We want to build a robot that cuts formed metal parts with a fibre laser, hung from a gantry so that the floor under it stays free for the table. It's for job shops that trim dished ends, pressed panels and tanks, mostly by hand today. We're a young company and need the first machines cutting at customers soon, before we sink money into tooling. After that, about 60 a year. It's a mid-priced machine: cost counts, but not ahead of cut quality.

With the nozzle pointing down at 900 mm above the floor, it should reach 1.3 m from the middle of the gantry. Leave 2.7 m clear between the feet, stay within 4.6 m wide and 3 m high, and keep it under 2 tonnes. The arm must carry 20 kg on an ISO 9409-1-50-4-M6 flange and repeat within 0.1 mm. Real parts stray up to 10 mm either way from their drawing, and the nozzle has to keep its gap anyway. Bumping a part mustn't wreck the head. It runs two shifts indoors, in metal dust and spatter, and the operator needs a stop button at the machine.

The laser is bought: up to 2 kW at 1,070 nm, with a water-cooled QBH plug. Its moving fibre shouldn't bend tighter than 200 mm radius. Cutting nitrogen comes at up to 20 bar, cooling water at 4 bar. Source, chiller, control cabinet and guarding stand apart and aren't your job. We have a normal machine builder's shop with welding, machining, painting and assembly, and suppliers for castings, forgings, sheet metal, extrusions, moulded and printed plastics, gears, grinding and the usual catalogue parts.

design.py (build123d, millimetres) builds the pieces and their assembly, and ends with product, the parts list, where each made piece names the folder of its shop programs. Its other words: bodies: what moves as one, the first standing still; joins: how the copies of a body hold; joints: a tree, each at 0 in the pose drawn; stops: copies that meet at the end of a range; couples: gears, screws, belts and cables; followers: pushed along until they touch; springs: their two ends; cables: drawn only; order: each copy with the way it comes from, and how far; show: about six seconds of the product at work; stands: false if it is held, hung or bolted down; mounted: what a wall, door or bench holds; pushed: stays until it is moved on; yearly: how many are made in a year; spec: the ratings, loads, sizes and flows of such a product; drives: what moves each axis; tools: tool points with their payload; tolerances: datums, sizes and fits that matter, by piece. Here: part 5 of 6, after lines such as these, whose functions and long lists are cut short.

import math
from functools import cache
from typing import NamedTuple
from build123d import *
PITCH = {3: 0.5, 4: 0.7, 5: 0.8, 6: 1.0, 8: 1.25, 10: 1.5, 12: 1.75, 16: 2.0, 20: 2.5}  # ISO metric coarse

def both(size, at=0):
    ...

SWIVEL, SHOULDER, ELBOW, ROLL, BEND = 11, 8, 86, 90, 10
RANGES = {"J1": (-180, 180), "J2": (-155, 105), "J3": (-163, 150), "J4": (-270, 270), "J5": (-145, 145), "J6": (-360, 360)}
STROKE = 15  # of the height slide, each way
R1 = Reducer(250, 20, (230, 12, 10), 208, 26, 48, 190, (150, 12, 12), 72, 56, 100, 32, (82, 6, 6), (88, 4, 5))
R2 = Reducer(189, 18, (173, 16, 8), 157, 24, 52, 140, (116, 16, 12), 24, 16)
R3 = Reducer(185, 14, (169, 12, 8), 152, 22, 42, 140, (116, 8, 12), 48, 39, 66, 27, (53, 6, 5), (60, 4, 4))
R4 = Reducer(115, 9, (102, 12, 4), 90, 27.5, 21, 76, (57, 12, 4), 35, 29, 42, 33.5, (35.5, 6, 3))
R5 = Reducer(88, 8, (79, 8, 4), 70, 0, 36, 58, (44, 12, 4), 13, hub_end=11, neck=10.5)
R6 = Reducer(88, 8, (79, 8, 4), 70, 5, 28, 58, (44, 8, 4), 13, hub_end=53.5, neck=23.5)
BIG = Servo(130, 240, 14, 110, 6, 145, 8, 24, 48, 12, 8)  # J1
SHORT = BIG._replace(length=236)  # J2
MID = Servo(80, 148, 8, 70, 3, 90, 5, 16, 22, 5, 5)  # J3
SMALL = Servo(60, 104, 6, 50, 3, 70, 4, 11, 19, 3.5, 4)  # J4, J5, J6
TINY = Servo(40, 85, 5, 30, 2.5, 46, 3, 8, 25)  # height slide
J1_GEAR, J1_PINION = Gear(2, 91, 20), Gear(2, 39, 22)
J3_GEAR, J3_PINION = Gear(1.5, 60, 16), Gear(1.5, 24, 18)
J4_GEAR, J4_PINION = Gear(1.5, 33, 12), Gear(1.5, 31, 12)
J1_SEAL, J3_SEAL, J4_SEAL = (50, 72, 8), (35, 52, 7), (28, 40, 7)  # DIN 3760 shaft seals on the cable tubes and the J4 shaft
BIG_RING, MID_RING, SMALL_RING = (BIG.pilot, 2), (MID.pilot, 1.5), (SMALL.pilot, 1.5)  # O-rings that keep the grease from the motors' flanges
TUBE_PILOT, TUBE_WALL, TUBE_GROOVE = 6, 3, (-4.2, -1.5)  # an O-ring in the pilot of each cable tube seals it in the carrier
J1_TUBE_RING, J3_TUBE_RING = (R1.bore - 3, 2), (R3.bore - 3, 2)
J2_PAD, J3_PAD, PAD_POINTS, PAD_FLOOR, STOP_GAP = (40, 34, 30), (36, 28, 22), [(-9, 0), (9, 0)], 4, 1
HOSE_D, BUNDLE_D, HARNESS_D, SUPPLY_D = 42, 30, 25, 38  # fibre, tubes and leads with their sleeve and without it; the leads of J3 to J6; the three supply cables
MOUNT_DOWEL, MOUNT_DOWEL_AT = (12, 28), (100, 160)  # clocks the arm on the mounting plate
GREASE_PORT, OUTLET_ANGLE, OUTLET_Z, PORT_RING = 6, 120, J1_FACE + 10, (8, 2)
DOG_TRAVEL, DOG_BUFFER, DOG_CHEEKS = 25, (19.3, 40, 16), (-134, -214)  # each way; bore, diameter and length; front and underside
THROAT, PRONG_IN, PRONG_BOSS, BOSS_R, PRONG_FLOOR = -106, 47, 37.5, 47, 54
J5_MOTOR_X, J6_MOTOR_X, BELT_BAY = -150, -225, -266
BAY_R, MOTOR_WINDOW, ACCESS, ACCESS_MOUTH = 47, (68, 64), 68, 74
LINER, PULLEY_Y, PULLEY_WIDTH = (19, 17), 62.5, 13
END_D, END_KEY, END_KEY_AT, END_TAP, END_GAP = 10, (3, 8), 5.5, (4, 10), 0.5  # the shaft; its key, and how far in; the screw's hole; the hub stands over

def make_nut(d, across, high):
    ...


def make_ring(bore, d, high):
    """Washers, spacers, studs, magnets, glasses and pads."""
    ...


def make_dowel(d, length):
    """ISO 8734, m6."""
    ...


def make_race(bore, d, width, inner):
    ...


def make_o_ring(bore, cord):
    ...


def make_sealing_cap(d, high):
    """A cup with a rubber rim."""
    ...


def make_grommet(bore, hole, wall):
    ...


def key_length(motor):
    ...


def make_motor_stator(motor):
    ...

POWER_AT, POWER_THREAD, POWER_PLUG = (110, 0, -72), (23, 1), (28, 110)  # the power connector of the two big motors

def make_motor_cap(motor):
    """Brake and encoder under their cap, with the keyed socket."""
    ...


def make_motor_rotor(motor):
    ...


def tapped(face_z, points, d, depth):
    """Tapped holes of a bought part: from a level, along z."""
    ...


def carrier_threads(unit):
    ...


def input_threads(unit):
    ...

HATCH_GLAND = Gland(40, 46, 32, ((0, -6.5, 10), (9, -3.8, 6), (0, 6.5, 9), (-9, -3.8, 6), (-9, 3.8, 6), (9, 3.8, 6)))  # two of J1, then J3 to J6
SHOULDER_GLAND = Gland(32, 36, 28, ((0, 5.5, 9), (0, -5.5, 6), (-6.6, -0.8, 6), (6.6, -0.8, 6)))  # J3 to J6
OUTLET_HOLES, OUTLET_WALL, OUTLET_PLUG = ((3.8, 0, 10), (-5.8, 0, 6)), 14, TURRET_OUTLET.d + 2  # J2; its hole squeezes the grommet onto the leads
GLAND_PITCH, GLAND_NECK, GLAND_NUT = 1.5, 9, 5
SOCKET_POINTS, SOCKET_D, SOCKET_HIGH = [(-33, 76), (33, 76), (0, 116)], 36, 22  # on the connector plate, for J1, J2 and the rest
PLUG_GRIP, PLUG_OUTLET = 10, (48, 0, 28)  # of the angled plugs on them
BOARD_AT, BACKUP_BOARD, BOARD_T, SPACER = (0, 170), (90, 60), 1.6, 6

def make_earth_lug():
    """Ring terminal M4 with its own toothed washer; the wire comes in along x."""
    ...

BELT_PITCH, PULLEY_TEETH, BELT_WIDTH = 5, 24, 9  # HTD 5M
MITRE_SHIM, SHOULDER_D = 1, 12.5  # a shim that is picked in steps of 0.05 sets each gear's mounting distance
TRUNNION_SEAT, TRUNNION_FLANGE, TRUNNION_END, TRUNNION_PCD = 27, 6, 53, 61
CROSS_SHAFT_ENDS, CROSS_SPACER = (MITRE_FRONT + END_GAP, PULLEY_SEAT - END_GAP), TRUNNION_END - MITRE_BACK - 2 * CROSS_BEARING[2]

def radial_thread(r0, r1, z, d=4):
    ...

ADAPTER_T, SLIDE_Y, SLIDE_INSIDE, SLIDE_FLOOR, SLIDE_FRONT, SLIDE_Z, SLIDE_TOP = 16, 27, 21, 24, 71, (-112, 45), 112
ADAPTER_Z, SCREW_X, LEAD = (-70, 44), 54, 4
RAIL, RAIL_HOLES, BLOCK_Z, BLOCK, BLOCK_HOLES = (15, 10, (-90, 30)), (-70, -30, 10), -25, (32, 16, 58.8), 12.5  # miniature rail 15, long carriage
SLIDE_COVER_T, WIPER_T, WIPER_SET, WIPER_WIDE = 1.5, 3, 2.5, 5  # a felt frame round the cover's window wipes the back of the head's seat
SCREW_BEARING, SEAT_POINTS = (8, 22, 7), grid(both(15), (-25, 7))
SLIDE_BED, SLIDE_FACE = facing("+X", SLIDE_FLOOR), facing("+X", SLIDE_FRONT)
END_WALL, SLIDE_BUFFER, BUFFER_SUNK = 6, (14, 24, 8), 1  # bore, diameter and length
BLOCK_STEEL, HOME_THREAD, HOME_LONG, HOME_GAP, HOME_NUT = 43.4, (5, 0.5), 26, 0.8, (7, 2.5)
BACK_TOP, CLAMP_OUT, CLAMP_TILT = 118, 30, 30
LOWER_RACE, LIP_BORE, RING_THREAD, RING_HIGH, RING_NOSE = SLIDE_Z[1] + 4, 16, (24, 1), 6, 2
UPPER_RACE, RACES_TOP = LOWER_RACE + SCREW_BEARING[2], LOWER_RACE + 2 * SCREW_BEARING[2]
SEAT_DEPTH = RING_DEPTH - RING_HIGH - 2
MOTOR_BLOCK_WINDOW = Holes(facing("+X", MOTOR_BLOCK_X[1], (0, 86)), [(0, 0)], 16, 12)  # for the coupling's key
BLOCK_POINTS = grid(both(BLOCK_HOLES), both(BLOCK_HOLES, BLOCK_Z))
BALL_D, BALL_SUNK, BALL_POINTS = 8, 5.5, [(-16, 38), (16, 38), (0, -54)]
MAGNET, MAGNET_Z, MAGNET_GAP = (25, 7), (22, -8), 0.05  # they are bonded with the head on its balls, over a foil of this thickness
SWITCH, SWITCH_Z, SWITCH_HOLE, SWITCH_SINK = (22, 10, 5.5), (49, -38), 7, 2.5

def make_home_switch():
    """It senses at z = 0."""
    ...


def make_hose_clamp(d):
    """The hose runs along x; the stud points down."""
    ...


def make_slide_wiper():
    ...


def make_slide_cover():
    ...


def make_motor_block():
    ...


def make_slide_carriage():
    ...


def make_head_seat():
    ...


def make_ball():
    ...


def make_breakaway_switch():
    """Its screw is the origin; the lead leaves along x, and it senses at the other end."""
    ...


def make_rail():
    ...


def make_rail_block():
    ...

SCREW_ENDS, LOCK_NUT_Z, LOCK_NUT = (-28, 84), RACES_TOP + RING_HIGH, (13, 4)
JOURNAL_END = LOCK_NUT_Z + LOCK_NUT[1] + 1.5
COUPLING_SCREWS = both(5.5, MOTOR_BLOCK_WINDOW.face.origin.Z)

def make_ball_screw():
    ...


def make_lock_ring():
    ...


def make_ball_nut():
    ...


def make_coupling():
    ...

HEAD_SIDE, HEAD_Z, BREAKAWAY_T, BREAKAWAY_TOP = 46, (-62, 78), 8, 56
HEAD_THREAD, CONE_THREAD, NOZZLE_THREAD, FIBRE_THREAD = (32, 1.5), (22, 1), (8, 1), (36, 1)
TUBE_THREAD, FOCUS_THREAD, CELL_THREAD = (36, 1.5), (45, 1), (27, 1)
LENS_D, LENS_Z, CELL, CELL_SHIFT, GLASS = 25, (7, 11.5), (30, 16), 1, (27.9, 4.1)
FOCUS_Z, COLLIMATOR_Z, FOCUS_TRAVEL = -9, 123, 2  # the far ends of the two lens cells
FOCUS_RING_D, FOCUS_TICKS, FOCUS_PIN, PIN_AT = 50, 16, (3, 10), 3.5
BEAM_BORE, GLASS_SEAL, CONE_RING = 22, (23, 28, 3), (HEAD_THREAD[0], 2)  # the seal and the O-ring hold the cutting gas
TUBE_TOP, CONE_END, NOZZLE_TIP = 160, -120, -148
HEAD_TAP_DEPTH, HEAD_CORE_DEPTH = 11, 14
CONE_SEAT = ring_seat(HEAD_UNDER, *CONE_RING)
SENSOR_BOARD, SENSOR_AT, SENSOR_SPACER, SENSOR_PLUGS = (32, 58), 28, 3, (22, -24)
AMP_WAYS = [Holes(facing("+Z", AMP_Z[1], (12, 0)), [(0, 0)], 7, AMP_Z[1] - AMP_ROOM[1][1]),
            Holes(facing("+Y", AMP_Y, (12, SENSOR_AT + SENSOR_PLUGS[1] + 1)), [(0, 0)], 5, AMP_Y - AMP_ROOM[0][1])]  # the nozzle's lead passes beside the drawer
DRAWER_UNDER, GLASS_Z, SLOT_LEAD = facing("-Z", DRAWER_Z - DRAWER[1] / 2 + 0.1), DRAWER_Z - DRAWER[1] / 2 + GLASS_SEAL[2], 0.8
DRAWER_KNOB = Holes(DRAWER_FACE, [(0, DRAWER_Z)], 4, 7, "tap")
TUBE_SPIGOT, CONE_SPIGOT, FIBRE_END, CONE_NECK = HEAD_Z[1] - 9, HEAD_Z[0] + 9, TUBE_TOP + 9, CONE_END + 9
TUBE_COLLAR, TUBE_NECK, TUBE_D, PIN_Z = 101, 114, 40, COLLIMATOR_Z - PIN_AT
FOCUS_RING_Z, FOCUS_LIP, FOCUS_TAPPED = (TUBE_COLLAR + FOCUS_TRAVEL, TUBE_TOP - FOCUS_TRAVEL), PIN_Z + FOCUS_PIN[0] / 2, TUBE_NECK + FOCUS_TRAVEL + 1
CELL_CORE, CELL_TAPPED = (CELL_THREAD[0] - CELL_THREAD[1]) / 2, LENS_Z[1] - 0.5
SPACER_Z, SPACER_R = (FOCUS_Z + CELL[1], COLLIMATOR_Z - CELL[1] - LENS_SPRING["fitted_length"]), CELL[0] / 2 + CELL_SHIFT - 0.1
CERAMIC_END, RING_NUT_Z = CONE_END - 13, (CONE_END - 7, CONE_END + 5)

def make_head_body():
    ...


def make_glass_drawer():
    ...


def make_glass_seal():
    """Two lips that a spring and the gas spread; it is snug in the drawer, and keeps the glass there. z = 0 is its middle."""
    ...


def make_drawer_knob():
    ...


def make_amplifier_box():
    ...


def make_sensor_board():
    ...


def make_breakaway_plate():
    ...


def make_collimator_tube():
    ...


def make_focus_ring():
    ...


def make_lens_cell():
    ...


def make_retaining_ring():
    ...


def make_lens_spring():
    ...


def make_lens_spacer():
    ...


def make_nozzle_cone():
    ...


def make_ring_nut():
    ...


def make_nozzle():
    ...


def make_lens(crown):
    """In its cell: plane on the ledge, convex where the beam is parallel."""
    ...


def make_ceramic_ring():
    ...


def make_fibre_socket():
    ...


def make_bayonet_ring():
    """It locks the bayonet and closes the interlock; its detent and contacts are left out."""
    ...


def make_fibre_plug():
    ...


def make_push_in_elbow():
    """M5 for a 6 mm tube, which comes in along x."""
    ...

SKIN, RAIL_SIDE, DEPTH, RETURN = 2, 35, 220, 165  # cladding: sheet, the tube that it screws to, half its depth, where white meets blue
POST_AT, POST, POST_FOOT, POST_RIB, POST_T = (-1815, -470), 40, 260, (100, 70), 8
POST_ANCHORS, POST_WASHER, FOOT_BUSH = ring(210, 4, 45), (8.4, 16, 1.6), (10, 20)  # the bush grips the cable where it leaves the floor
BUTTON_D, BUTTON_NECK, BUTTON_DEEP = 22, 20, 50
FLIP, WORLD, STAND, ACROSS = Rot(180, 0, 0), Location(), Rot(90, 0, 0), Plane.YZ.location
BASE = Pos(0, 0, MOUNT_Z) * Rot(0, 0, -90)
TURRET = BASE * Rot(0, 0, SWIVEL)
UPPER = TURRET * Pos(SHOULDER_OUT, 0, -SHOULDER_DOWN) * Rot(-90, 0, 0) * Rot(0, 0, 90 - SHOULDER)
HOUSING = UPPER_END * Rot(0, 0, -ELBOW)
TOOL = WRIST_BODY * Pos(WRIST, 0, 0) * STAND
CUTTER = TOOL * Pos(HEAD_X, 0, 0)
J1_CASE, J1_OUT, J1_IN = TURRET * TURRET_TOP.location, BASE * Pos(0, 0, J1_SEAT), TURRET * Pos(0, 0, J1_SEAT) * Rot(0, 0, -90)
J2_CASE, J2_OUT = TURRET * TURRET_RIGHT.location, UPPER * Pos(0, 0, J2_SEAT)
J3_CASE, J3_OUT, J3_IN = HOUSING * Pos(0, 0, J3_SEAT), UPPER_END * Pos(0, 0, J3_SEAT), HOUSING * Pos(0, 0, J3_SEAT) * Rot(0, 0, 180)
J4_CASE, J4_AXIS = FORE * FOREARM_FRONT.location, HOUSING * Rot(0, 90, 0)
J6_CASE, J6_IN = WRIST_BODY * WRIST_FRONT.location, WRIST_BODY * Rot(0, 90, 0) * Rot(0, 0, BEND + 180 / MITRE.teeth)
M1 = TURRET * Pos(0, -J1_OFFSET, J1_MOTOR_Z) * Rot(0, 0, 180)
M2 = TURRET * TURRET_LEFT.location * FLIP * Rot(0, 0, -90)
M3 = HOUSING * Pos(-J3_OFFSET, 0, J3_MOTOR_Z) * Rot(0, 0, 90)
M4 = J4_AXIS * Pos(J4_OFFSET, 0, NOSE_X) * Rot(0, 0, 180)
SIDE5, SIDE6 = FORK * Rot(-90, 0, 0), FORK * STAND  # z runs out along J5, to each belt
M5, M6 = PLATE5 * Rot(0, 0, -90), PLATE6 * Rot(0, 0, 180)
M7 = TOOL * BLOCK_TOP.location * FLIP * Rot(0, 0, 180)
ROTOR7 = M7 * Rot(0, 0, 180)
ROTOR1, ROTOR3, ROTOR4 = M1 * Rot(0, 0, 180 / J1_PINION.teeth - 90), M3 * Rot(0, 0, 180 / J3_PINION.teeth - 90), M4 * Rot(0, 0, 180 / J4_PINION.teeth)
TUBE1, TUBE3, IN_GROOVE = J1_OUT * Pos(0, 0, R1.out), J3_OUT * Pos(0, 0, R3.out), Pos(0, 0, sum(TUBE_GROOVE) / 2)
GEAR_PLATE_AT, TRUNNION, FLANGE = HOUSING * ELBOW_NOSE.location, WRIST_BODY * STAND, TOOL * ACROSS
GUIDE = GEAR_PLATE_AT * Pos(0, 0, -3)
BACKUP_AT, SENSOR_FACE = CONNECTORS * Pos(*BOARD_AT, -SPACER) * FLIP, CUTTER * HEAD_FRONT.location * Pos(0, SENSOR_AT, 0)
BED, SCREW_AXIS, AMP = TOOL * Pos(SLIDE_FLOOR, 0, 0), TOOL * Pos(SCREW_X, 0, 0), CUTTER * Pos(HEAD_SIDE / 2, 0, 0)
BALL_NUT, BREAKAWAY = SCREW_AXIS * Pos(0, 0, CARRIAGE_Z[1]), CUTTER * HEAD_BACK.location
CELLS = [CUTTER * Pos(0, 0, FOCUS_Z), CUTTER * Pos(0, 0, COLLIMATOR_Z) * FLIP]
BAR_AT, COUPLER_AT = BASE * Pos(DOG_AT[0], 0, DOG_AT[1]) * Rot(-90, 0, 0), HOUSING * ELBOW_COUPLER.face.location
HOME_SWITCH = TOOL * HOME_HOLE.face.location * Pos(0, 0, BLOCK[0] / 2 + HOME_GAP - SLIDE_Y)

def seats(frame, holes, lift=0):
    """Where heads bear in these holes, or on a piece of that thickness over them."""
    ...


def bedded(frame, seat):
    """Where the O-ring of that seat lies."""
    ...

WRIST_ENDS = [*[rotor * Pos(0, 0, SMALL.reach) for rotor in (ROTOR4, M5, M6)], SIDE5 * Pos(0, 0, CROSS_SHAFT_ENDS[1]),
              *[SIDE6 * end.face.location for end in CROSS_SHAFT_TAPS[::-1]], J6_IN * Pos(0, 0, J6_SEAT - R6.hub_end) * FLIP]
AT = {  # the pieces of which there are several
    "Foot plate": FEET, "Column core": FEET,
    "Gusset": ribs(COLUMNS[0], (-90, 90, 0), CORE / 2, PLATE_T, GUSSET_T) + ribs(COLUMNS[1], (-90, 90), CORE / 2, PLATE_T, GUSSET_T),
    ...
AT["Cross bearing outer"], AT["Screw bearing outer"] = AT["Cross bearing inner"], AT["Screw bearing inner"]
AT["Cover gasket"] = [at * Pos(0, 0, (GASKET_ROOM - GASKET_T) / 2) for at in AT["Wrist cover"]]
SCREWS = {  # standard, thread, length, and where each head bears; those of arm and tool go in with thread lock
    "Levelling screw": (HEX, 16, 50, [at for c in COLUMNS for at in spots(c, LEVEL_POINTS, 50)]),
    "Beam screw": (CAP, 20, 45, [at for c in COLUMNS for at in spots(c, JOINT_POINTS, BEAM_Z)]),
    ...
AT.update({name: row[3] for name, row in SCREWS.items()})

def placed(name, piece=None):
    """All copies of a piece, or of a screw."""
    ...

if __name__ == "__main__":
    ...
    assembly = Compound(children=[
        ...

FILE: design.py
        *placed("Slide buffer", make_ring(*SLIDE_BUFFER)),  # Slide buffer
        HOME_SWITCH * make_home_switch(),  # Home switch-1
        *placed("Switch nut", make_nut(HOME_THREAD[0], *HOME_NUT)),  # Switch nut
        BED * make_rail(),  # Guide rail-1
        BED * make_rail_block(),  # Guide block-1
        TOOL * make_slide_carriage(),  # Slide carriage-1
        BALL_NUT * make_ball_nut(),  # Ball nut-1
        SCREW_AXIS * make_ball_screw(),  # Ball screw-1
        TOOL * make_motor_block(),  # Motor block-1
        *placed("Screw bearing outer", make_race(*SCREW_BEARING, False)),  # Screw bearing outer
        *placed("Screw bearing inner", make_race(*SCREW_BEARING, True)),  # Screw bearing inner
        SCREW_AXIS * Pos(0, 0, RACES_TOP) * make_lock_ring(),  # Lock ring-1
        SCREW_AXIS * Pos(0, 0, RACES_TOP) * make_ring(8.1, 11.5, RING_HIGH),  # Screw spacer-1
        SCREW_AXIS * Pos(0, 0, LOCK_NUT_Z) * make_nut(8, *LOCK_NUT),  # Lock nut-1
        SCREW_AXIS * make_coupling(),  # Coupling-1
        M7 * make_motor_stator(TINY),  # Slide motor stator-1
        M7 * make_motor_cap(TINY),  # Slide motor cap-1
        ROTOR7 * make_motor_rotor(TINY),  # Slide motor rotor-1
        TOOL * SLIDE_FACE.location * make_slide_cover(),  # Slide cover-1
        TOOL * SLIDE_FACE.location * Pos(0, 0, SLIDE_COVER_T) * make_slide_wiper(),  # Slide wiper-1
        seats(TOOL, MOTOR_BLOCK_WINDOW, -6)[0] * make_sealing_cap(MOTOR_BLOCK_WINDOW.d, 6),  # Window plug-1
        *placed("Hose clamp", make_hose_clamp(HOSE_D)),  # Hose clamp
        *placed("Seat dowel", make_dowel(4, 12)),  # Seat dowel
        TOOL * make_head_seat(),  # Head seat-1
        *placed("Magnet", make_ring(0, *MAGNET)),  # Magnet
        *placed("Seat ball", make_ball()),  # Seat ball
        *placed("Breakaway switch", make_breakaway_switch()),  # Breakaway switch
        *placed("Tether eye", make_earth_lug()),  # Tether eye

        BREAKAWAY * make_breakaway_plate(),  # Breakaway plate-1
        CUTTER * make_head_body(),  # Head body-1
        *placed("Lens cell", make_lens_cell()),  # Lens cell
        *placed("Retaining ring", make_retaining_ring()),  # Retaining ring
        CELLS[0] * make_lens(0.8),  # Focusing lens-1
        CUTTER * make_lens_spacer(),  # Lens spacer-1
        CELLS[1] * make_lens(1.7),  # Collimating lens-1
        CUTTER * Pos(0, 0, SPACER_Z[1]) * make_lens_spring(),  # Lens spring-1
        *placed("Focus pin", make_dowel(*FOCUS_PIN)),  # Focus pin
        CUTTER * make_focus_ring(),  # Focus ring-1
        CUTTER * make_collimator_tube(),  # Collimator tube-1
        *placed("Cover glass", make_ring(0, *GLASS)),  # Cover glass
        CUTTER * make_fibre_socket(),  # Fibre socket-1
        CUTTER * make_bayonet_ring(),  # Bayonet ring-1
        CUTTER * make_fibre_plug(),  # Fibre plug-1
        CUTTER * make_glass_drawer(),  # Glass drawer-1
        CUTTER * Pos(0, 0, GLASS_Z - GLASS_SEAL[2] / 2) * make_glass_seal(),  # Glass seal-1
        seats(CUTTER, DRAWER_KNOB)[0] * make_drawer_knob(),  # Drawer knob-1
        bedded(CUTTER, CONE_SEAT) * make_o_ring(*CONE_RING),  # Cone O-ring-1
        CUTTER * make_nozzle_cone(),  # Nozzle cone-1
        CUTTER * make_ceramic_ring(),  # Ceramic ring-1
        CUTTER * make_ring_nut(),  # Ring nut-1
        CUTTER * make_nozzle(),  # Nozzle-1
        *placed("Sensor spacer", make_ring(3.2, 6, SENSOR_SPACER)),  # Sensor spacer
        SENSOR_FACE * Pos(0, 0, SENSOR_SPACER) * make_sensor_board(),  # Sensor board-1
        AMP * make_amplifier_box(),  # Amplifier box-1
        *placed("Lead grommet", make_grommet(4.2, AMP_WAYS[0].d, AMP_WAYS[0].depth)),  # Lead grommet
        *placed("Coax grommet", make_grommet(2.2, AMP_WAYS[1].d, AMP_WAYS[1].depth)),  # Coax grommet
        *placed("Push-in elbow", make_push_in_elbow()),  # Push-in elbow

        *placed("Levelling screw"),  # Levelling screw
        *placed("Beam screw"),  # Beam screw
        *placed("Boom screw"),  # Boom screw
        *placed("Panel screw"),  # Panel screw
        *placed("Corner screw"),  # Corner screw
        *placed("Fascia screw"),  # Fascia screw
        *placed("Knee screw"),  # Knee screw
        *placed("Lid screw"),  # Lid screw
        *placed("Clip screw"),  # Clip screw
        *placed("Mount screw"),  # Mount screw
        *placed("Dog bar screw"),  # Dog bar screw
        *placed("Stop pad screw"),  # Stop pad screw
        *placed("Connector plate screw"),  # Connector plate screw
        *placed("Backup board screw"),  # Backup board screw
        *placed("J1 carrier screw"),  # J1 carrier screw
        *placed("J1 tube screw"),  # J1 tube screw
        *placed("J1 case screw"),  # J1 case screw
        *placed("J1 gear screw"),  # J1 gear screw
        *placed("J1 pinion screw with thread lock"),  # J1 pinion screw with thread lock
        *placed("J1 motor screw"),  # J1 motor screw
        *placed("Hatch screw with thread lock"),  # Hatch screw with thread lock
        *placed("J2 case screw"),  # J2 case screw
        *placed("J2 gear screw"),  # J2 gear screw
        *placed("J2 motor screw"),  # J2 motor screw
        *placed("Plug screw"),  # Plug screw
        *placed("J2 carrier screw"),  # J2 carrier screw
        *placed("J3 carrier screw"),  # J3 carrier screw
        *placed("Arm cover screw"),  # Arm cover screw
        *placed("J3 tube screw"),  # J3 tube screw
        *placed("J3 case screw"),  # J3 case screw
        *placed("J3 gear screw"),  # J3 gear screw
        *placed("J3 pinion screw with thread lock"),  # J3 pinion screw with thread lock
        *placed("J3 motor screw"),  # J3 motor screw
        *placed("Dome screw"),  # Dome screw
        *placed("Purge screw"),  # Purge screw
        *placed("Coupler screw"),  # Coupler screw
        *placed("Forearm screw"),  # Forearm screw
        *placed("Guide screw"),  # Guide screw
        *placed("J4 motor screw"),  # J4 motor screw
        *placed("J4 hub screw"),  # J4 hub screw
        *placed("J4 case screw"),  # J4 case screw
        *placed("J4 carrier screw"),  # J4 carrier screw
        *placed("J5 motor screw"),  # J5 motor screw
        *placed("J6 motor screw"),  # J6 motor screw
        *placed("Motor plate screw"),  # Motor plate screw
        *placed("Wrist end screw with thread lock"),  # Wrist end screw with thread lock
        *placed("J5 case screw"),  # J5 case screw
        *placed("J5 carrier screw"),  # J5 carrier screw
        *placed("Trunnion screw"),  # Trunnion screw
        *placed("Bearing cap screw"),  # Bearing cap screw
        *placed("Wrist cover screw"),  # Wrist cover screw
        *placed("J6 case screw"),  # J6 case screw
        *placed("Flange screw"),  # Flange screw
        *placed("Adapter screw"),  # Adapter screw
        *placed("Slide screw"),  # Slide screw
        *placed("Stop post screw"),  # Stop post screw
        *placed("Rail screw"),  # Rail screw
        *placed("Motor block screw"),  # Motor block screw
        *placed("Coupling screw"),  # Coupling screw
        *placed("Slide motor screw"),  # Slide motor screw
        *placed("Slide cover screw"),  # Slide cover screw
        *placed("Carriage screw"),  # Carriage screw
        *placed("Ball nut screw"),  # Ball nut screw
        *placed("Seat screw"),  # Seat screw
        *placed("Switch screw"),  # Switch screw
        *placed("Tether screw"),  # Tether screw
        *placed("Breakaway screw"),  # Breakaway screw
        *placed("Centring screw"),  # Centring screw
        *placed("Focus lock screw"),  # Focus lock screw
        *placed("Probe screw"),  # Probe screw
        *placed("Drawer screw"),  # Drawer screw
        *placed("Sensor board screw"),  # Sensor board screw
        *placed("Earth screw"),  # Earth screw
        *placed("Amplifier screw"),  # Amplifier screw
    ])


# ---------------------------------------------------------------- the product
GREEN, WHITE, BLUE, NAVY, BLACK = "#c9d3b4 paint", "#e9eae4 paint", "#4596c4 paint", "#12609f paint", "#1b1c1e paint"
STEEL, GEAR_STEEL, TURNING, ALLOY, CAST, IRON, ACETAL = "mild steel S235", "alloy steel 42CrMo4", "steel C45", "aluminium 6061-T6", "aluminium A356", "ductile iron", "acetal (POM)"
STRONG_STEEL = "structural steel S355"

MADE = {  # material and finish: the pieces
    (STEEL, BLACK): "Foot plate, Column core, Gusset, Column cap, Cladding rail, Beam pad, Beam core, Beam end, Mounting plate, Mount rib, Fascia hanger, "
                    "Post foot, Post, Post rib",
    (STEEL, WHITE): "Column panel, Outer fascia, Front fascia, Rear fascia, Button tray, Button lid",
    (STEEL, NAVY): "Side panel, Slotted panel, Raised panel, Knee plate",
    (STEEL, BLUE): "Corner wrap, Corner face",
    (STEEL, GREEN): "Boom flange, Boom, Boom plug, Connector plate, Hatch plate, Shoulder cover, Elbow hub cover",
    (STEEL, "zinc steel"): "Motor plate",
    (STEEL, "blackened steel"): "Breakaway plate",
    (STRONG_STEEL, "zinc steel"): "J2 clamp ring, J3 clamp ring",
    (GEAR_STEEL, "blackened steel"): "Stop dog, Dog bar",
    ("felt", "#4a4a48 plastic"): "Slide wiper",
    (ACETAL, "white plastic"): "Liner guide",
    (IRON, GREEN): "Base, Turret",
    (CAST, GREEN): "Upper arm, Elbow housing, Dome, Forearm, Wrist fork",
    (ALLOY, GREEN): "Gear plate, Wrist body",
    (GEAR_STEEL, "steel"): "J1 centre gear, J1 pinion, J3 centre gear, J3 pinion, J4 gear, J4 pinion",
    (TURNING, "steel"): "J1 cable tube, J3 cable tube, J4 shaft, J4 shaft hub, Trunnion, Bearing cap, Cross shaft, Tool flange",
    ("stainless steel 304", "stainless steel"): "Cable liner, Ring nut, Lens spring",
    ("PA12", GREEN): "Wrist cover",
    ("foam", "black rubber"): "Cover gasket",
    (ALLOY, "black anodised"): "Adapter, Slide body, Stop post, Slide carriage, Slide cover, Head seat, Head body, Lens cell, Lens spacer, Nozzle cone",
    (ALLOY, "aluminium"): "Liner bush, Motor block, Collimator tube, Focus ring, Glass drawer",
    (ALLOY, "#8b8e90 paint"): "Amplifier box",
    ("copper", "copper"): "Nozzle",
    ("FR4", "green plastic"): "Backup board, Sensor board",
}
PIECES = {name: {"folder": name.lower().replace(" ", "_"), "material": material, "finish": finish} for (material, finish), names in MADE.items()
          for name in names.split(", ")}
PIECES.update({name: {"bought": f"{standard} M{d}x{length}", "finish": "zinc steel"} for name, (standard, d, length, _) in SCREWS.items()})


def thread(size, z0, z1, male=True):
    return {"male": male, "d": size[0], "pitch": size[1], "from": [0, 0, z0], "to": [0, 0, z1]}


def buy(name, what, finish="steel", **more):
    PIECES[name] = {"bought": what, "finish": finish, **more}


def buy_motor(name, motor, what, grams, body=BLACK):
    """A servo motor's 60 % is stator, the rest is shared by its rotor and by brake and encoder."""
    what = f"AC servo motor {motor.side:g} flange 200 V {what}, with oil seal, 24 V brake and absolute encoder"
    buy(f"{name} motor stator", what, body, grams=0.6 * grams)
    buy(f"{name} motor cap", what, BLACK, grams=0.2 * grams)
    if motor.side == BIG.side:
        buy(f"{name} motor socket", what, BLACK, grams=150,
            threads=[{**thread(POWER_THREAD, 0, 0), "from": list(POWER_AT), "to": [*POWER_AT[:2], POWER_AT[2] - 10]}])
    buy(f"{name} motor rotor", what, grams=0.2 * grams, threads=tapped(motor.reach, [(0, 0)], motor.key, -2.5 * motor.key) if motor.key else [])


def buy_reducer(name, unit, what, finish="steel"):
    buy(f"{name} reducer case", what, finish, material="bearing steel 100Cr6")
    buy(f"{name} reducer carrier", what, material="bearing steel 100Cr6", threads=carrier_threads(unit))
    buy(f"{name} reducer input", what, material="bearing steel 100Cr6", threads=input_threads(unit))


buy_motor("J1", BIG, "2.5 kW 8 N m", 12000)
buy_motor("J2", SHORT, "4 kW 12.7 N m 4500 rpm", 12600, "aluminium")
buy_motor("J3", MID, "1.2 kW 3.8 N m", 3900)
buy_motor("Wrist", SMALL, "300 W 0.95 N m", 1400)
buy_motor("Slide", TINY, "100 W 0.32 N m", 600)
buy_reducer("J1", R1, "hollow cycloidal reducer with main bearings and seal, size 45, 59:1, 1275 N m", GREEN)
buy_reducer("J2", R2, "cycloidal reducer with main bearings, seal and input gear, size 100, 121:1, 1000 N m")
buy_reducer("J3", R3, "hollow cycloidal reducer with main bearings and seal, size 25, 59:1, 412 N m")
buy_reducer("J4", R4, "hollow strain wave reducer with cross roller bearing, sealed, size 25, 80:1, 63 N m")
buy_reducer("J5", R5, "flat strain wave reducer with cross roller bearing and input shaft, sealed, size 25, 80:1, 47 N m")
buy_reducer("J6", R6, "flat strain wave reducer with cross roller bearing and input shaft, sealed, size 25, 50:1, 29 N m", GREEN)
for name, number in (("J4", "6805-2RS 25x37x7"), ("Prong", "6806-2RS 30x42x7"), ("Cross", "6800-2RS 10x19x5"), ("J6", "6200-2RS 10x30x9"),
                     ("Screw", "708A 8x22x7, angular contact, one of a pair matched back to back")):
    for race in ("inner", "outer"):
        buy(f"{name} bearing {race}", f"ball bearing {number}")
for name, unit in (("J1", R1), ("J2", R2), ("J3", R3)):
    buy(f"{name} O-ring", f"O-ring {unit.body - 5:g} x 3 NBR", "black rubber", material="rubber NBR")
for name, size, rubber in (("Motor", BIG_RING, "NBR"), ("J3 motor", MID_RING, "NBR"), ("J4 motor", SMALL_RING, "NBR"), ("Cone", CONE_RING, "FKM"),
                           ("J1 tube", J1_TUBE_RING, "NBR"), ("J3 tube", J3_TUBE_RING, "NBR"), ("Port", PORT_RING, "NBR")):
    buy(f"{name} O-ring", "O-ring %g x %g " % size + rubber, "black rubber", material=f"rubber {rubber}")
for name, size, rubber in (("J1", J1_SEAL, "NBR"), ("J3", J3_SEAL, "NBR"), ("J4", J4_SEAL, "FKM")):
    buy(f"{name} seal", "DIN 3760 shaft seal %g x %g x %g " % size + rubber, "black rubber", material=f"rubber {rubber}")
for name, bore, flanges in (("Motor", SMALL.shaft, "two"), ("Joint", END_D, "no")):
    buy(f"{name} pulley", f"timing pulley HTD 5M, {PULLEY_TEETH} teeth, {flanges} flanges, bore {bore:g} H7 with keyway and counterbore", "aluminium", material=ALLOY)
for name, x in (("J5", J5_MOTOR_X), ("J6", J6_MOTOR_X)):
    buy(f"{name} belt", f"timing belt HTD {PULLEY_TEETH * BELT_PITCH - 2 * x}-5M-{BELT_WIDTH}", "black rubber", material="rubber CR")
buy("Anchor stud", "bonded anchor stud M20", "zinc steel", threads=[thread((20, PITCH[20]), 0, 65)])  # its 170 in the floor and the grout are left out
buy("Anchor washer", "ISO7089 M20", "zinc steel")
buy("Anchor nut", "ISO4032 M20", "zinc steel")
buy("Post stud", "bonded anchor stud M8", "blackened steel", threads=[thread((8, PITCH[8]), 0, 22)])  # its 80 in the floor are left out
buy("Post washer", "ISO7089 M8", "blackened steel")
buy("Post nut", "ISO4032 M8", "blackened steel")
buy("Foot bush", "push-in cable bush %g x %g x %g" % (*FOOT_BUSH, POST_T), "black rubber", material="rubber EPDM")
buy("Eye bolt", "DIN 580 eye bolt M8", "zinc steel", threads=[thread((8, PITCH[8]), 0, -13)])
buy("Balancer", "spring balancer 1 to 3 kg, stroke 1.5 m, with swivel hook", "#e9a822 paint", grams=1300)  # its pull is set so that the hose's loop floats
buy("Stop button", "emergency stop button 22 mm, latching mushroom", "#d0202a plastic", material="PA6", threads=[thread((BUTTON_D, 1.5), 0, -BUTTON_NECK)])
buy("Push button", "push button 22 mm", "#8d8f78 plastic", material="PA6", threads=[thread((BUTTON_D, 1.5), 0, -BUTTON_NECK)])
buy("Contact block", "contact block 2 pole 24 V 3 A with locking ring", "black plastic", material="PA6", grams=30,
    threads=[thread((BUTTON_D, 1.5), -SKIN, -BUTTON_NECK - 1, False)])
for name, contacts in (("Power", "4 contacts 250 V 70 A and 8"), ("Panel", "16 contacts 250 V 25 A and 32")):
    buy(f"{name} socket", f"keyed circular socket M36 with cable clamp, {contacts} for brakes and encoders", "aluminium", grams=160,
        threads=[thread((SOCKET_D, 1.5), 0, SOCKET_HIGH)])
buy("Supply plug", "keyed angled circular plug M36 with cable clamp, insert to suit its socket", "aluminium", grams=190, threads=[thread((SOCKET_D, 1.5), 0, -PLUG_GRIP, False)])
buy("Power plug", "keyed servo power plug M23, 630 V, 30 A continuous, crimp contacts", "aluminium", grams=110, threads=[thread(POWER_THREAD, 0, -11, False)])
buy("Wrist coupler", "keyed latching plug and socket with ear, 24 crimp contacts 250 V 9 A", "black plastic", material="PA6", grams=25)
buy("Socket nut", "jam nut M36x1.5", "aluminium", material=ALLOY, threads=[thread((SOCKET_D, 1.5), 0, 5, False)])
buy("Backup spacer", f"spacer 3.2 x 6 x {SPACER}", "brass", material="brass C360")
buy("Sensor spacer", f"spacer 3.2 x 6 x {SENSOR_SPACER}", "brass", material="brass C360")
buy("Motor key", f"DIN 6885 A key 8 x 7 x {key_length(BIG)}")
buy("J3 key", f"DIN 6885 A key 5 x 5 x {key_length(MID)}")
buy("J1 end washer", "shaft end washer 8.4 x 30 x 3")
buy("J3 end washer", "shaft end washer 5.3 x 20 x 2")
buy("Wrist motor key", f"DIN 6885 A key 4 x 4 x {key_length(SMALL)}")
buy("Wrist shaft key", f"DIN 6885 A key 3 x 3 x {END_KEY[1]}")
buy("Wrist end washer", "shaft end washer 4.3 x 15 x 1.5")
for name, gland in (("Hatch", HATCH_GLAND), ("Shoulder", SHOULDER_GLAND)):
    size, holes = (gland.thread, GLAND_PITCH), ", ".join(f"{d:g}" for *_, d in gland.holes)
    buy(f"{name} gland", "cable gland M%gx%g, IP68, " % size + f"with sealing washer and an insert for leads of {holes}", "black plastic", material="PA6",
        threads=[thread(size, 0, -GLAND_NECK)])
    buy(f"{name} gland nut", "lock nut M%gx%g for a cable gland" % size, "black plastic", material="PA6", threads=[thread(size, 0, GLAND_NUT, False)])
for name, seal in (("J1", J1_SEAL), ("J3", J3_SEAL)):
    buy(f"{name} tube mouth", f"bell-mouthed push-in bush for a bore of {seal[0] - 2 * TUBE_WALL}", "black plastic", material="PA6")
buy("Outlet grommet", f"split sealing grommet {OUTLET_PLUG} x {OUTLET_WALL} for leads of 10 and 6", "black rubber", material="rubber EPDM")
buy("Lead grommet", "cable grommet 4.2 x 7 x 11", "black rubber", material="rubber EPDM")
buy("Coax grommet", "cable grommet 2.2 x 5 x 3.5", "black rubber", material="rubber EPDM")
buy("Liner mouth", f"bell-mouthed end bush for steel conduit {LINER[0]}", "black plastic", material="PA6")
for name, d in (("Bundle", BUNDLE_D), ("Supply", SUPPLY_D)):
    buy(f"{name} clip", f"lined P-clip {d} for M6", "zinc steel", grams=20)
buy("Cord clamp", "wire rope clamp for two ropes 2", "aluminium", material=ALLOY)
buy("Tether eye", "swaged eye M4 for wire rope 2", "stainless steel", material="stainless steel 304")
buy("Cord grip", "gripping cable grommet 10 x 20 x 2", "black rubber", material="rubber EPDM")
buy("Edge trim", "clip-on edge protector with steel core for 2 mm sheet", "black rubber", material="rubber EPDM")
for name, d in (("Hose", HOSE_D), ("Harness", HARNESS_D), ("Supply", SUPPLY_D)):
    buy(f"{name} clamp", f"two-part lined pipe clamp {d} with stud M6", "blackened steel", grams=45, threads=[thread((6, PITCH[6]), -CLAMP_OUT, -CLAMP_OUT - 7)])
buy("Clinch nut", "CLINCH M4", "zinc steel")
buy("Earth lug", "ring cable lug M4 with toothed lock washer", "brass", material="brass C260")
buy("Grease nipple", "DIN 71412 A grease nipple M6", "zinc steel", threads=[thread((6, PITCH[6]), 0, -5.5)])
for name, size in (("J2", J2_PAD), ("J3", J3_PAD)):
    buy(f"{name} stop pad", "polyurethane bumper block 95 Shore A %g x %g x %g, counterbored for two M4" % size, "black rubber", material="TPU")
buy("Dog buffer", "polyurethane sleeve 95 Shore A %g x %g x %g" % DOG_BUFFER, "black rubber", material="TPU")
buy("Mount dowel", "ISO8734 %gx%g" % MOUNT_DOWEL)
buy("Forearm dowel", "ISO8734 6x28")
buy("Flange dowel", "ISO8734 6x20")
buy("Slide buffer", "polyurethane sleeve 90 Shore A %g x %g x %g" % SLIDE_BUFFER, "black rubber", material="TPU")
buy("Home switch", "inductive proximity switch M%gx%g, flush, 1.5 mm, 24 V, closed by steel" % HOME_THREAD, "stainless steel", grams=4, threads=[thread(HOME_THREAD, 0, HOME_LONG)])
buy("Switch nut", "thin nut M%gx%g" % HOME_THREAD, "stainless steel", threads=[thread(HOME_THREAD, 0, HOME_NUT[1], False)])
buy("Slide dowel", "ISO8734 5x16")
buy("Seat dowel", "ISO8734 4x12")
buy("Focus pin", "ISO8734 %gx%g" % FOCUS_PIN)
buy("Seat ball", f"BALL {BALL_D}")
buy("Centring screw", "ISO 4027 cone-point set screw M5 x 12", "zinc steel", threads=[thread((5, PITCH[5]), 0, -10)])
buy("Breakaway switch", "flat inductive proximity switch %g x %g x %g, flush, 1 mm, 24 V, closed by steel" % SWITCH, "black plastic", grams=6)
buy("Drawer knob", "pull knob 10 with stud M4", "blackened steel", threads=[thread((4, PITCH[4]), 0, -6)])
buy("Window plug", f"sealing cap {MOTOR_BLOCK_WINDOW.d} x 6 NBR", "black rubber", material="rubber NBR")
buy("Access plug", f"rubber plug NBR for a cast hole of {ACCESS}", GREEN, material="rubber NBR")
buy("Mitre gear", f"mitre gear module 1.25, 20 teeth, hardened, bore {END_D} H7 with keyway")
buy("Mitre shim", f"shim ring {END_D} x {SHOULDER_D} x {MITRE_SHIM}, from a set in steps of 0.05")
buy("Cross spacer", f"ground bearing spacer {END_D} x {SHOULDER_D} x {CROSS_SPACER}")
buy("Guide rail", "miniature linear guide 15, rail 120 with long carriage")
buy("Guide block", "miniature linear guide 15, rail 120 with long carriage",
    threads=[{"male": False, "d": 3, "pitch": PITCH[3], "from": [BLOCK[1], y, z], "to": [BLOCK[1] - 5, y, z]} for y, z in BLOCK_POINTS])
buy("Ball screw", f"ball screw 10 x {LEAD} with flange nut, ends machined", threads=[thread((8, 1), LOCK_NUT_Z - 1, JOURNAL_END)])
buy("Ball nut", f"ball screw 10 x {LEAD} with flange nut, ends machined")
buy("Screw spacer", f"ground bearing spacer 8 x 11.5 x {RING_HIGH}")
buy("Lock ring", "slotted bearing lock ring M%gx%g" % RING_THREAD, "blackened steel", threads=[thread(RING_THREAD, RING_NOSE + 0.5, RING_HIGH)])
buy("Lock nut", "thin lock nut M8x1", threads=[thread((8, 1), 0, 4, False)])
buy("Coupling", "bellows coupling 6 to 8, for set screws", "aluminium", material=ALLOY,
    threads=[t for r, z in zip((3, 4), COUPLING_SCREWS) for t in radial_thread(r, 9.5, z, 3)])
buy("Carrier plug", f"sealing cap {R2.bore} x 6 NBR", "black rubber", material="rubber NBR")
buy("Magnet", "neodymium pot magnet %g x %g, 200 N" % MAGNET, "chrome")
buy("Focusing lens", "fused silica lens 25, f 150, coated for 1070 nm", "clear", material="glass")
buy("Collimating lens", "fused silica lens 25, f 75, coated for 1070 nm", "clear", material="glass")
buy("Cover glass", "fused silica window %g x %g" % GLASS, "clear", material="glass")
buy("Retaining ring", "lens retaining ring M%gx%g" % CELL_THREAD, "black anodised", material=ALLOY, threads=[thread(CELL_THREAD, LENS_Z[1], LENS_Z[1] + 3)])
buy("Glass seal", "spring-energised PTFE face seal %g x %g x %g" % GLASS_SEAL, "white plastic", material="PTFE", flexible=True)
buy("Fibre socket", "QBH fibre receptacle M36x1 with bayonet ring", "#8f9448 paint", grams=220, threads=[thread(FIBRE_THREAD, TUBE_TOP, FIBRE_END, False)])
buy("Bayonet ring", PIECES["Fibre socket"]["bought"], "black anodised", grams=70)
buy("Fibre plug", "water-cooled QBH plug on the laser's delivery fibre, with quartz end cap and interlock", "black anodised", grams=230)
buy("Ceramic ring", "ceramic nozzle holder M8x1 with sensor contact and gas seal", "white plastic", material="ceramic", grams=12,
    threads=[thread(NOZZLE_THREAD, CERAMIC_END, CERAMIC_END + 8, False)])
buy("Push-in elbow", "swivel push-in elbow M5 for tube 6, nickel-plated brass, with sealing ring, 20 bar", "chrome", grams=8, threads=[thread((5, PITCH[5]), 0, -4)])
PIECES["Motor block"]["threads"] = [{**thread(RING_THREAD, 0, 0, False), "from": [SCREW_X, 0, SLIDE_TOP - SEAT_DEPTH], "to": [SCREW_X, 0, RACES_TOP + RING_NOSE]}]
PIECES["Head body"]["threads"] = [thread(TUBE_THREAD, HEAD_Z[1], HEAD_Z[1] - HEAD_TAP_DEPTH, False), thread(HEAD_THREAD, HEAD_Z[0], HEAD_Z[0] + HEAD_TAP_DEPTH, False)]
PIECES["Collimator tube"]["threads"] = [thread(TUBE_THREAD, HEAD_Z[1], TUBE_SPIGOT), thread(FOCUS_THREAD, TUBE_COLLAR, TUBE_NECK), thread(FIBRE_THREAD, TUBE_TOP, FIBRE_END)]
PIECES["Focus ring"]["threads"] = [thread(FOCUS_THREAD, FOCUS_RING_Z[0], FOCUS_TAPPED, False)]
PIECES["Lens cell"]["threads"] = [thread(CELL_THREAD, CELL[1], CELL_TAPPED, False)]
PIECES["Nozzle cone"]["threads"] = [thread(HEAD_THREAD, HEAD_Z[0], CONE_SPIGOT), thread(CONE_THREAD, CONE_NECK, CONE_END)]
PIECES["Ring nut"]["threads"] = [thread(CONE_THREAD, RING_NUT_Z[1], CONE_END - 1.5, False)]
PIECES["Nozzle"]["threads"] = [thread(NOZZLE_THREAD, CERAMIC_END, CERAMIC_END + 6)]


def copies(names):
    """The copies in a list such as "Turret, Grease nipple-1": a name without a number stands for all of that piece."""
    return [copy for name in names.split(", ") for copy in ([name] if name[-1].isdigit() else [f"{name}-{k + 1}" for k in range(len(AT.get(name, "1")))])]


def point(frame, at=(0, 0, 0)):
    return [round(v, 3) for v in (frame * Pos(*at)).position]


def heading(frame, way=(0, 0, 1)):
    return [round(v, 6) + 0 for v in (frame * Pos(*way)).position - frame.position]


def run(name, first, last):
    return ", ".join(f"{name}-{k}" for k in range(first, last + 1))


def hub_fixing(k):
    """Key, washer and screw at one of the wrist's shaft ends."""
    return f"Wrist motor key-{k}" if k <= 3 else f"Wrist shaft key-{k - 3}", f"Wrist end washer-{k}", f"Wrist end screw with thread lock-{k}"


FIXED = {k: ", ".join(hub_fixing(k)) for k in range(1, len(WRIST_ENDS) + 1)}
J2_PADS, J3_PADS = ("J2 stop pad", run("Stop pad screw", 1, 4)), ("J3 stop pad", run("Stop pad screw", 5, 8))
BODIES = {name: copies(names) for name, names in {
    "frame": "Base",
    "J1 dog": "Stop dog",
    "turret": "Turret, J1 reducer case, J1 O-ring, J1 case screw, J1 seal, J1 motor stator, J1 motor cap, J1 motor screw, Hatch plate, "
              "Hatch screw with thread lock, Hatch gland, Hatch gland nut, Harness clamp-1, Outlet grommet, Grease nipple-1, "
              "Grease nipple-2, Plug screw-1, Plug screw-2, Motor O-ring, J1 motor socket, Power plug, J2 reducer case, J2 O-ring, J2 case screw, J2 motor stator, "
              f"J2 motor cap, J2 motor socket, J2 motor screw, {J2_PADS[0]}, {J2_PADS[1]}",
    "J1 input": "J1 reducer input, J1 centre gear, J1 gear screw",
    "J1 rotor": "J1 motor rotor, Motor key-1, J1 pinion, J1 end washer, J1 pinion screw with thread lock",
    "J2 rotor": "J2 motor rotor, Motor key-2, J2 reducer input, J2 gear screw",
    "upper arm": "Upper arm, J2 clamp ring, J3 clamp ring, J2 reducer carrier, Carrier plug, J2 carrier screw, J3 reducer carrier, J3 carrier screw, J3 cable tube, J3 tube screw, "
                 "Shoulder cover, Elbow hub cover, Arm cover screw, Shoulder gland, Shoulder gland nut, Harness clamp-2, J3 tube O-ring, J3 tube mouth",
    "forearm": "Elbow housing, J3 reducer case, J3 O-ring, J3 case screw, J3 seal, J3 motor stator, J3 motor cap, J3 motor screw, J3 motor O-ring, "
               f"Grease nipple-3, Plug screw-3, {J3_PADS[0]}, {J3_PADS[1]}, Wrist coupler, Coupler screw, Dome, Dome screw, Purge screw, Plug screw-6, "
               "Gear plate, Grease nipple-4, Plug screw-5, J4 seal, J4 motor O-ring, "
               "Forearm dowel, Liner guide, Guide screw, Wrist motor stator-1, Wrist motor cap-1, J4 motor screw, J4 bearing outer, Forearm, Forearm screw, "
               "J4 reducer case, J4 case screw",
    "J3 input": "J3 reducer input, J3 centre gear, J3 gear screw",
    "J3 rotor": "J3 motor rotor, J3 key, J3 pinion, J3 end washer, J3 pinion screw with thread lock",
    "J4 input": "J4 reducer input, J4 shaft hub, J4 hub screw, J4 shaft, J4 gear, J4 bearing inner",
    "J4 rotor": f"Wrist motor rotor-1, J4 pinion, {FIXED[1]}",
    "fork": "Wrist fork, J4 reducer carrier, J4 carrier screw, Liner bush, Cable liner, Liner mouth, Access plug, Motor plate, Motor plate screw, Wrist motor stator-2, "
            "Wrist motor cap-2, J5 motor screw, Wrist motor stator-3, "
            "Wrist motor cap-3, J6 motor screw, J5 belt, J6 belt, J5 reducer case, J5 case screw, Bearing cap, Bearing cap screw, Prong bearing outer, "
            "Cover gasket, Wrist cover, Wrist cover screw",
    "J5 input": f"J5 reducer input, Joint pulley-1, {FIXED[4]}",
    "J5 rotor": f"Wrist motor rotor-2, Motor pulley-1, {FIXED[2]}",
    "J6 rotor": f"Wrist motor rotor-3, Motor pulley-2, {FIXED[3]}",
    "wrist": "Wrist body, J5 reducer carrier, J5 carrier screw, Trunnion, Trunnion screw, Prong bearing inner, Cross bearing outer, J6 reducer case, J6 case screw, "
             "Plug screw-7, Plug screw-8, J6 bearing outer",
    "cross shaft": f"Cross shaft, Cross bearing inner, Cross spacer, Mitre shim-2, Mitre gear-2, Joint pulley-2, {FIXED[5]}, {FIXED[6]}",
    "J6 input": f"J6 reducer input, J6 bearing inner, Mitre shim-1, Mitre gear-1, {FIXED[7]}",
    "flange": "Tool flange, J6 reducer carrier, Flange screw, Flange dowel, Adapter, Adapter screw, Slide body, Slide screw, Guide rail, Rail screw, "
              "Stop post, Stop post screw, Slide buffer, Home switch, Switch nut, Lock ring, Slide dowel, Slide wiper, Motor block, Motor block screw, Window plug, "
              "Screw bearing outer, Slide motor stator, Slide motor cap, Slide motor screw, Slide cover, Slide cover screw, Earth lug-2, Earth screw-2, Hose clamp-1",
    "slide rotor": "Ball screw, Screw bearing inner, Screw spacer, Lock nut, Coupling, Coupling screw, Slide motor rotor",
    "head": "Slide carriage, Guide block, Carriage screw, Ball nut, Ball nut screw, Seat dowel, Head seat, Seat screw, Magnet, Seat ball, Breakaway switch, "
            "Switch screw, Tether eye, Tether screw, Breakaway plate, Breakaway screw, Head body, Lens cell-1, Focusing lens, Retaining ring-1, Centring screw, "
            "Lens spacer, Lens spring, Collimator tube, Cover glass, Fibre socket, Bayonet ring, Fibre plug, Glass drawer, Glass seal, Drawer knob, Drawer screw, Nozzle cone, "
            "Ceramic ring, Ring nut, Nozzle, Sensor spacer, Sensor board, Sensor board screw, Amplifier box, Lead grommet, Coax grommet, Probe screw, "
            "Amplifier screw, Push-in elbow, Cone O-ring, Earth lug-3, Earth screw-3",
    "focus ring": "Focus ring, Focus lock screw",
    "collimator": "Lens cell-2, Collimating lens, Retaining ring-2, Focus pin",
}.items()}


def joined(how, *pairs):
    return [[copies(one)[0], copy, how] for one, others in pairs for copy in copies(others)]


COLUMN_RAILS = [run("Cladding rail", 1, 6) + ", Cladding rail-13", run("Cladding rail", 7, 12) + ", Cladding rail-14"]
GUSSETS = [run("Gusset", 1, 3), run("Gusset", 4, 5)]
CLINCHED = {host: run("Clinch nut", 4 * k + 1, 4 * k + 4) for k, host in enumerate(("Knee plate-1", "Knee plate-2", "Button tray-1"))}
JOINS = [
    *joined("weld", *[(f"Column core-{k}", f"Foot plate-{k}, Column cap-{k}, {GUSSETS[k - 1]}, {COLUMN_RAILS[k - 1]}") for k in (1, 2)],
            *[(f"Foot plate-{k}", GUSSETS[k - 1]) for k in (1, 2)],
            ("Beam core", "Beam pad, Beam end, Mounting plate, Mount rib, Fascia hanger"), ("Mounting plate", "Mount rib"), ("Beam end-1", "Cladding rail-15"),
            ("Beam end-2", "Cladding rail-16"),
            ("Corner wrap-1", run("Corner face", 1, 2)), ("Corner wrap-2", run("Corner face", 3, 4)), ("Boom", "Boom flange, Boom plug"),
            ("Post", "Post foot, Post rib, Button tray"), ("Post foot", "Post rib")),
    *joined("press", ("Turret", "J1 seal, Outlet grommet"), ("J2 reducer carrier", "Carrier plug"), ("Elbow housing", "J3 seal"),
            ("Forearm", "J4 seal"), ("Gear plate", "Forearm dowel"), ("J4 shaft", "J4 gear, J4 shaft hub, J4 bearing inner"), ("Wrist fork", "Access plug, Liner bush"),
            ("Cable liner", "Liner mouth"), ("J1 cable tube", "J1 tube mouth"), ("J3 cable tube", "J3 tube mouth"),
            ("Trunnion", "Cross bearing outer"), ("Bearing cap", "Prong bearing outer"),
            ("Motor block", "Window plug"), ("Adapter", "Slide dowel"), ("Slide carriage", "Seat dowel"), ("Lens cell-2", "Focus pin"),
            ("Mounting plate", "Mount dowel"), ("Dog bar", "Dog buffer"), ("Post foot", "Foot bush"), *CLINCHED.items()),
    *joined("glue", ("Liner bush", "Cable liner"), ("Cross shaft", "Cross bearing inner")),  # with retaining compound
    *joined("glue", ("Head seat", "Magnet, Seat ball"), ("Slide cover", "Slide wiper"), ("Stop post", "Slide buffer-1"), ("Motor block", "Slide buffer-2")),
    *joined("magnet", ("Breakaway plate", "Magnet")),
    *joined("clamp", ("Edge trim", "Front fascia")),
    *joined("linked", ("Eye bolt", "Balancer")),
]


def hinge(name, on, moves, frame, posed=None, sense=1):
    joint = {"name": name, "type": "hinge", "on": on, "moves": moves or name, "at": point(frame), "axis": heading(frame, (0, 0, sense))}
    return joint if posed is None else {**joint, "range": [end - posed for end in RANGES[name]]}


JOINTS = [
    hinge("J1", "frame", "turret", J1_OUT, SWIVEL), hinge("J2", "turret", "upper arm", J2_CASE, -SHOULDER), hinge("J3", "upper arm", "forearm", J3_CASE, -ELBOW),
    hinge("J4", "forearm", "fork", J4_CASE, ROLL, -1), hinge("J5", "fork", "wrist", SIDE6, BEND), hinge("J6", "wrist", "flange", FLANGE, 0),
    {"name": "height", "type": "slide", "on": "flange", "moves": "head", "at": point(BED, (RAIL[1] / 2, 0, BLOCK_Z)), "axis": heading(TOOL), "range": list(both(STROKE))},
    {"name": "J1 dog", "type": "slide", "on": "frame", "moves": "J1 dog", "at": point(BAR_AT), "axis": heading(BAR_AT), "range": list(both(DOG_TRAVEL))},
    {"name": "focus", "type": "screw", "on": "head", "moves": "focus ring", "at": point(CUTTER, (0, 0, TUBE_NECK)), "axis": heading(TOOL), "pitch": FOCUS_THREAD[1],
     "range": list(both(360 * FOCUS_TRAVEL / FOCUS_THREAD[1])), "holds_by": ["Focus lock screw-1", "Collimator tube-1"]},
    {"name": "collimator", "type": "slide", "on": "head", "moves": "collimator", "at": point(CUTTER, (0, 0, PIN_Z)), "axis": heading(TOOL), "range": list(both(FOCUS_TRAVEL))},
    hinge("J1 input", "turret", None, J1_IN), hinge("J1 rotor", "turret", None, M1), hinge("J2 rotor", "turret", None, M2),
    hinge("J3 input", "forearm", None, J3_IN), hinge("J3 rotor", "forearm", None, M3), hinge("J4 input", "forearm", None, J4_CASE),
          hinge("J4 rotor", "forearm", None, M4),
    hinge("J5 input", "fork", None, SIDE5 * Pos(0, 0, PRONG_FLOOR)), hinge("J5 rotor", "fork", None, M5), hinge("J6 rotor", "fork", None, M6),
    hinge("cross shaft", "wrist", None, SIDE6 * Pos(0, 0, TRUNNION_SEAT)), hinge("J6 input", "wrist", None, J6_CASE),
          hinge("slide rotor", "flange", None, SCREW_AXIS * Pos(0, 0, UPPER_RACE)),
]


def couple(follows, drive, between, **more):
    return {"follows": follows, "drive": drive, "between": copies(between), **more}


COUPLES = [
    couple("J1 input", "J1", "J1 reducer input, J1 reducer case", ratio=59, unit=True),
           couple("J1 rotor", "J1 input", "J1 pinion, J1 centre gear", ratio=-J1_GEAR.teeth / J1_PINION.teeth),
    couple("J2 rotor", "J2", "J2 reducer input, J2 reducer carrier", ratio=121, unit=True),
    couple("J3 input", "J3", "J3 reducer input, J3 reducer case", ratio=59, unit=True),
           couple("J3 rotor", "J3 input", "J3 pinion, J3 centre gear", ratio=-J3_GEAR.teeth / J3_PINION.teeth),
    couple("J4 input", "J4", "J4 reducer input, J4 reducer carrier", ratio=80, unit=True),
           couple("J4 rotor", "J4 input", "J4 pinion, J4 gear", ratio=-J4_GEAR.teeth / J4_PINION.teeth),
    couple("J5 input", "J5", "J5 reducer input, J5 reducer carrier", ratio=80, unit=True),
           couple("J5 rotor", "J5 input", "Motor pulley-1, Joint pulley-1", belt="J5 belt-1"),
    couple("J6 input", "J6", "J6 reducer input, J6 reducer carrier", ratio=-50, unit=True), couple("cross shaft", "J6 input", "Mitre gear-2, Mitre gear-1", ratio=-1),
    couple("J6 rotor", "cross shaft", "Motor pulley-2, Joint pulley-2", belt="J6 belt-1"),
    couple("slide rotor", "height", "Ball screw, Ball nut", ratio=-360 / LEAD, unit=True),
]
DRIVES = [{"joint": joint, "by": [f"{motor} motor stator-{k}", f"{motor} motor rotor-{k}"], "rated": rated, "peak": peak, "speed": speed, "brake": True,
           **({"with": "J5"} if joint == "J6" else {})}
          for joint, motor, k, rated, peak, speed in (("J1", "J1", 1, 840, 2500, 190), ("J2", "J2", 1, 1000, 2500, 205), ("J3", "J3", 1, 412, 1030, 210),
                                                      ("J4", "Wrist", 1, 45, 137, 400),
                                                      ("J5", "Wrist", 2, 45, 110, 360), ("J6", "Wrist", 3, 29, 69, 610), ("height", "Slide", 1, 400, 1100, 175))]

X, Y, Z = Vector(1, 0, 0), Vector(0, 1, 0), Vector(0, 0, 1)


def put(names, frame=None, way=Z, travel=60, **more):
    step = {"put": [names] if names[0] == "@" else copies(names), **more}
    return [step if frame is None else {**step, "from": heading(frame, tuple(way)), "travel": travel}]


def led(names, frame, *moves):
    """A way of several moves, from its place outward."""
    return put(names, path=[heading(frame, move) for move in moves])


def each(names, way=Z, travel=30):
    """Copies that each come in along an axis of their own; those that come the same way share a step."""
    steps = {}
    for copy in copies(names):
        name, k = copy.rsplit("-", 1)
        clear = SCREWS[name][2] + 5 if name in SCREWS else travel
        steps.setdefault((*heading(AT[name][int(k) - 1], tuple(way)), clear), []).append(copy)
    return [{"put": batch, "from": list(key[:3]), "travel": key[3]} for key, batch in steps.items()]


def group(name, *steps):
    return [{"group": name, "steps": [step for batch in steps for step in batch]}]


def motor(name, k=1):
    return f"{name} motor stator-{k}, {name} motor cap-{k}, {name} motor rotor-{k}"


def reducer(name):
    return f"{name} reducer case, {name} reducer carrier, {name} reducer input"

def bearing(name, k=1):
    return f"{name} bearing inner-{k}, {name} bearing outer-{k}"


def column_steps(k):
    return [*group(f"column {k}", put(f"Foot plate-{k}"), put(f"Column core-{k}", WORLD), put(f"Column cap-{k}", WORLD), each(GUSSETS[k - 1], X),
                   each(COLUMN_RAILS[k - 1], X))]


def cable_tube_steps(name, frame, travel):
    return [*group(f"{name} tube", put(f"{name} cable tube"), put(f"{name} tube O-ring", frame, -Z, travel), each(f"{name} tube mouth")),
            *put(f"@{name} tube", frame, Z, travel), *each(f"{name} tube screw")]


def hub_steps(hub, k):
    key, washer, screw = hub_fixing(k)
    return [*each(key, X, 10), *put(hub, WRIST_ENDS[k - 1]), *each(washer), *each(screw)]


def belt_drive_steps(name, k):
    plate_at = AT["Motor plate"][k - 1]
    return [*group(f"{name} motor", put(motor("Wrist", k + 1)), put(f"Motor plate-{k}", plate_at), each(f"{name} motor screw"),
                   hub_steps(f"Motor pulley-{k}", k + 1)),
            *put(f"@{name} motor", plate_at, Z, 150), *each(run("Motor plate screw", 4 * k - 3, 4 * k)), *hub_steps(f"Joint pulley-{k}", k + 3),
            *put(f"{name} belt", in_place="wound")]


ARM_STEPS = [
    put("Turret"), each(J2_PADS[0]), each(J2_PADS[1]), put("J1 seal", TURRET, Z, 120), put("Outlet grommet", TURRET, -Y), each(run("Grease nipple", 1, 2)), each(run("Plug screw", 1, 2)),
    group("J1 reducer", put(reducer("J1")), put("J1 O-ring", J1_CASE, -Z), put("J1 centre gear", J1_CASE, -Z), each("J1 gear screw")),
             put("@J1 reducer", TURRET, Z, 90), each("J1 case screw"),
    cable_tube_steps("J1", TUBE1, 160),
    group("base", put("Base"), put("Dog buffer", BASE, -Z), put("Stop dog", BASE, -Z), put("Dog bar", BAR_AT, Z, 160), each("Dog bar screw"),
          put("Port O-ring", BASE, -Z), each("Plug screw-4")),
    put("@base", TURRET, Z, 90), each("J1 carrier screw"),
    group("J1 motor", put(motor("J1") + ", J1 motor socket"), put("Motor key-1", ROTOR1, X), put("J1 pinion", M1), put("J1 end washer", M1),
          each("J1 pinion screw with thread lock")), each("Motor O-ring-1"), put("@J1 motor", M1, -Z, 90), each("J1 motor screw"),
    group("J2 reducer", put(reducer("J2")), put("J2 O-ring", J2_CASE, -Z, 120)), put("@J2 reducer", J2_CASE, Z, 110), each("J2 case screw"),
    group("J2 motor", put(motor("J2") + ", J2 motor socket"), put("Motor key-2", M2, X)), each("Motor O-ring-2"), put("@J2 motor", M2, -Z, 90), each("J2 motor screw"),
             each("J2 gear screw"), put("Carrier plug", J2_CASE), each("Power plug", -Z), each("Harness clamp-1"),
    put("Upper arm", UPPER, Z, 70), put("J2 clamp ring, J3 clamp ring", UPPER, Z, 100), each("J2 carrier screw"),
    group("elbow", put("Elbow housing"), each(J3_PADS[0]), each(J3_PADS[1]), put("J3 seal", HOUSING, Z, 80), each("Grease nipple-3"), each("Plug screw-3"),
          group("J3 reducer", put(reducer("J3")), put("J3 O-ring", J3_CASE, -Z), put("J3 centre gear", J3_CASE, -Z), each("J3 gear screw")),
          put("@J3 reducer", HOUSING, Z, 70), each("J3 case screw"),
          cable_tube_steps("J3", TUBE3, 120), put("Wrist coupler", COUPLER_AT, Z, 120), each("Coupler screw"),
          group("J3 motor", put(motor("J3")), put("J3 key", ROTOR3, X), put("J3 pinion", M3), put("J3 end washer", M3),
                each("J3 pinion screw with thread lock")), put("J3 motor O-ring", M3, -Z, 130), put("@J3 motor", M3, -Z, 160), each("J3 motor screw")),
    put("@elbow", UPPER, -Z, 70), each("J3 carrier screw"), each("Harness clamp-2", Z, 70),
    group("J4 motor", put(motor("Wrist")), hub_steps("J4 pinion", 1), put("J4 motor O-ring", M4), put("Gear plate", M4), each("J4 motor screw"),
          each("Forearm dowel", Z, 40), put("Liner guide", GUIDE, -Z), each("Guide screw"), each("Grease nipple-4"), each("Plug screw-5")),
    put("@J4 motor", HOUSING, X, 130),
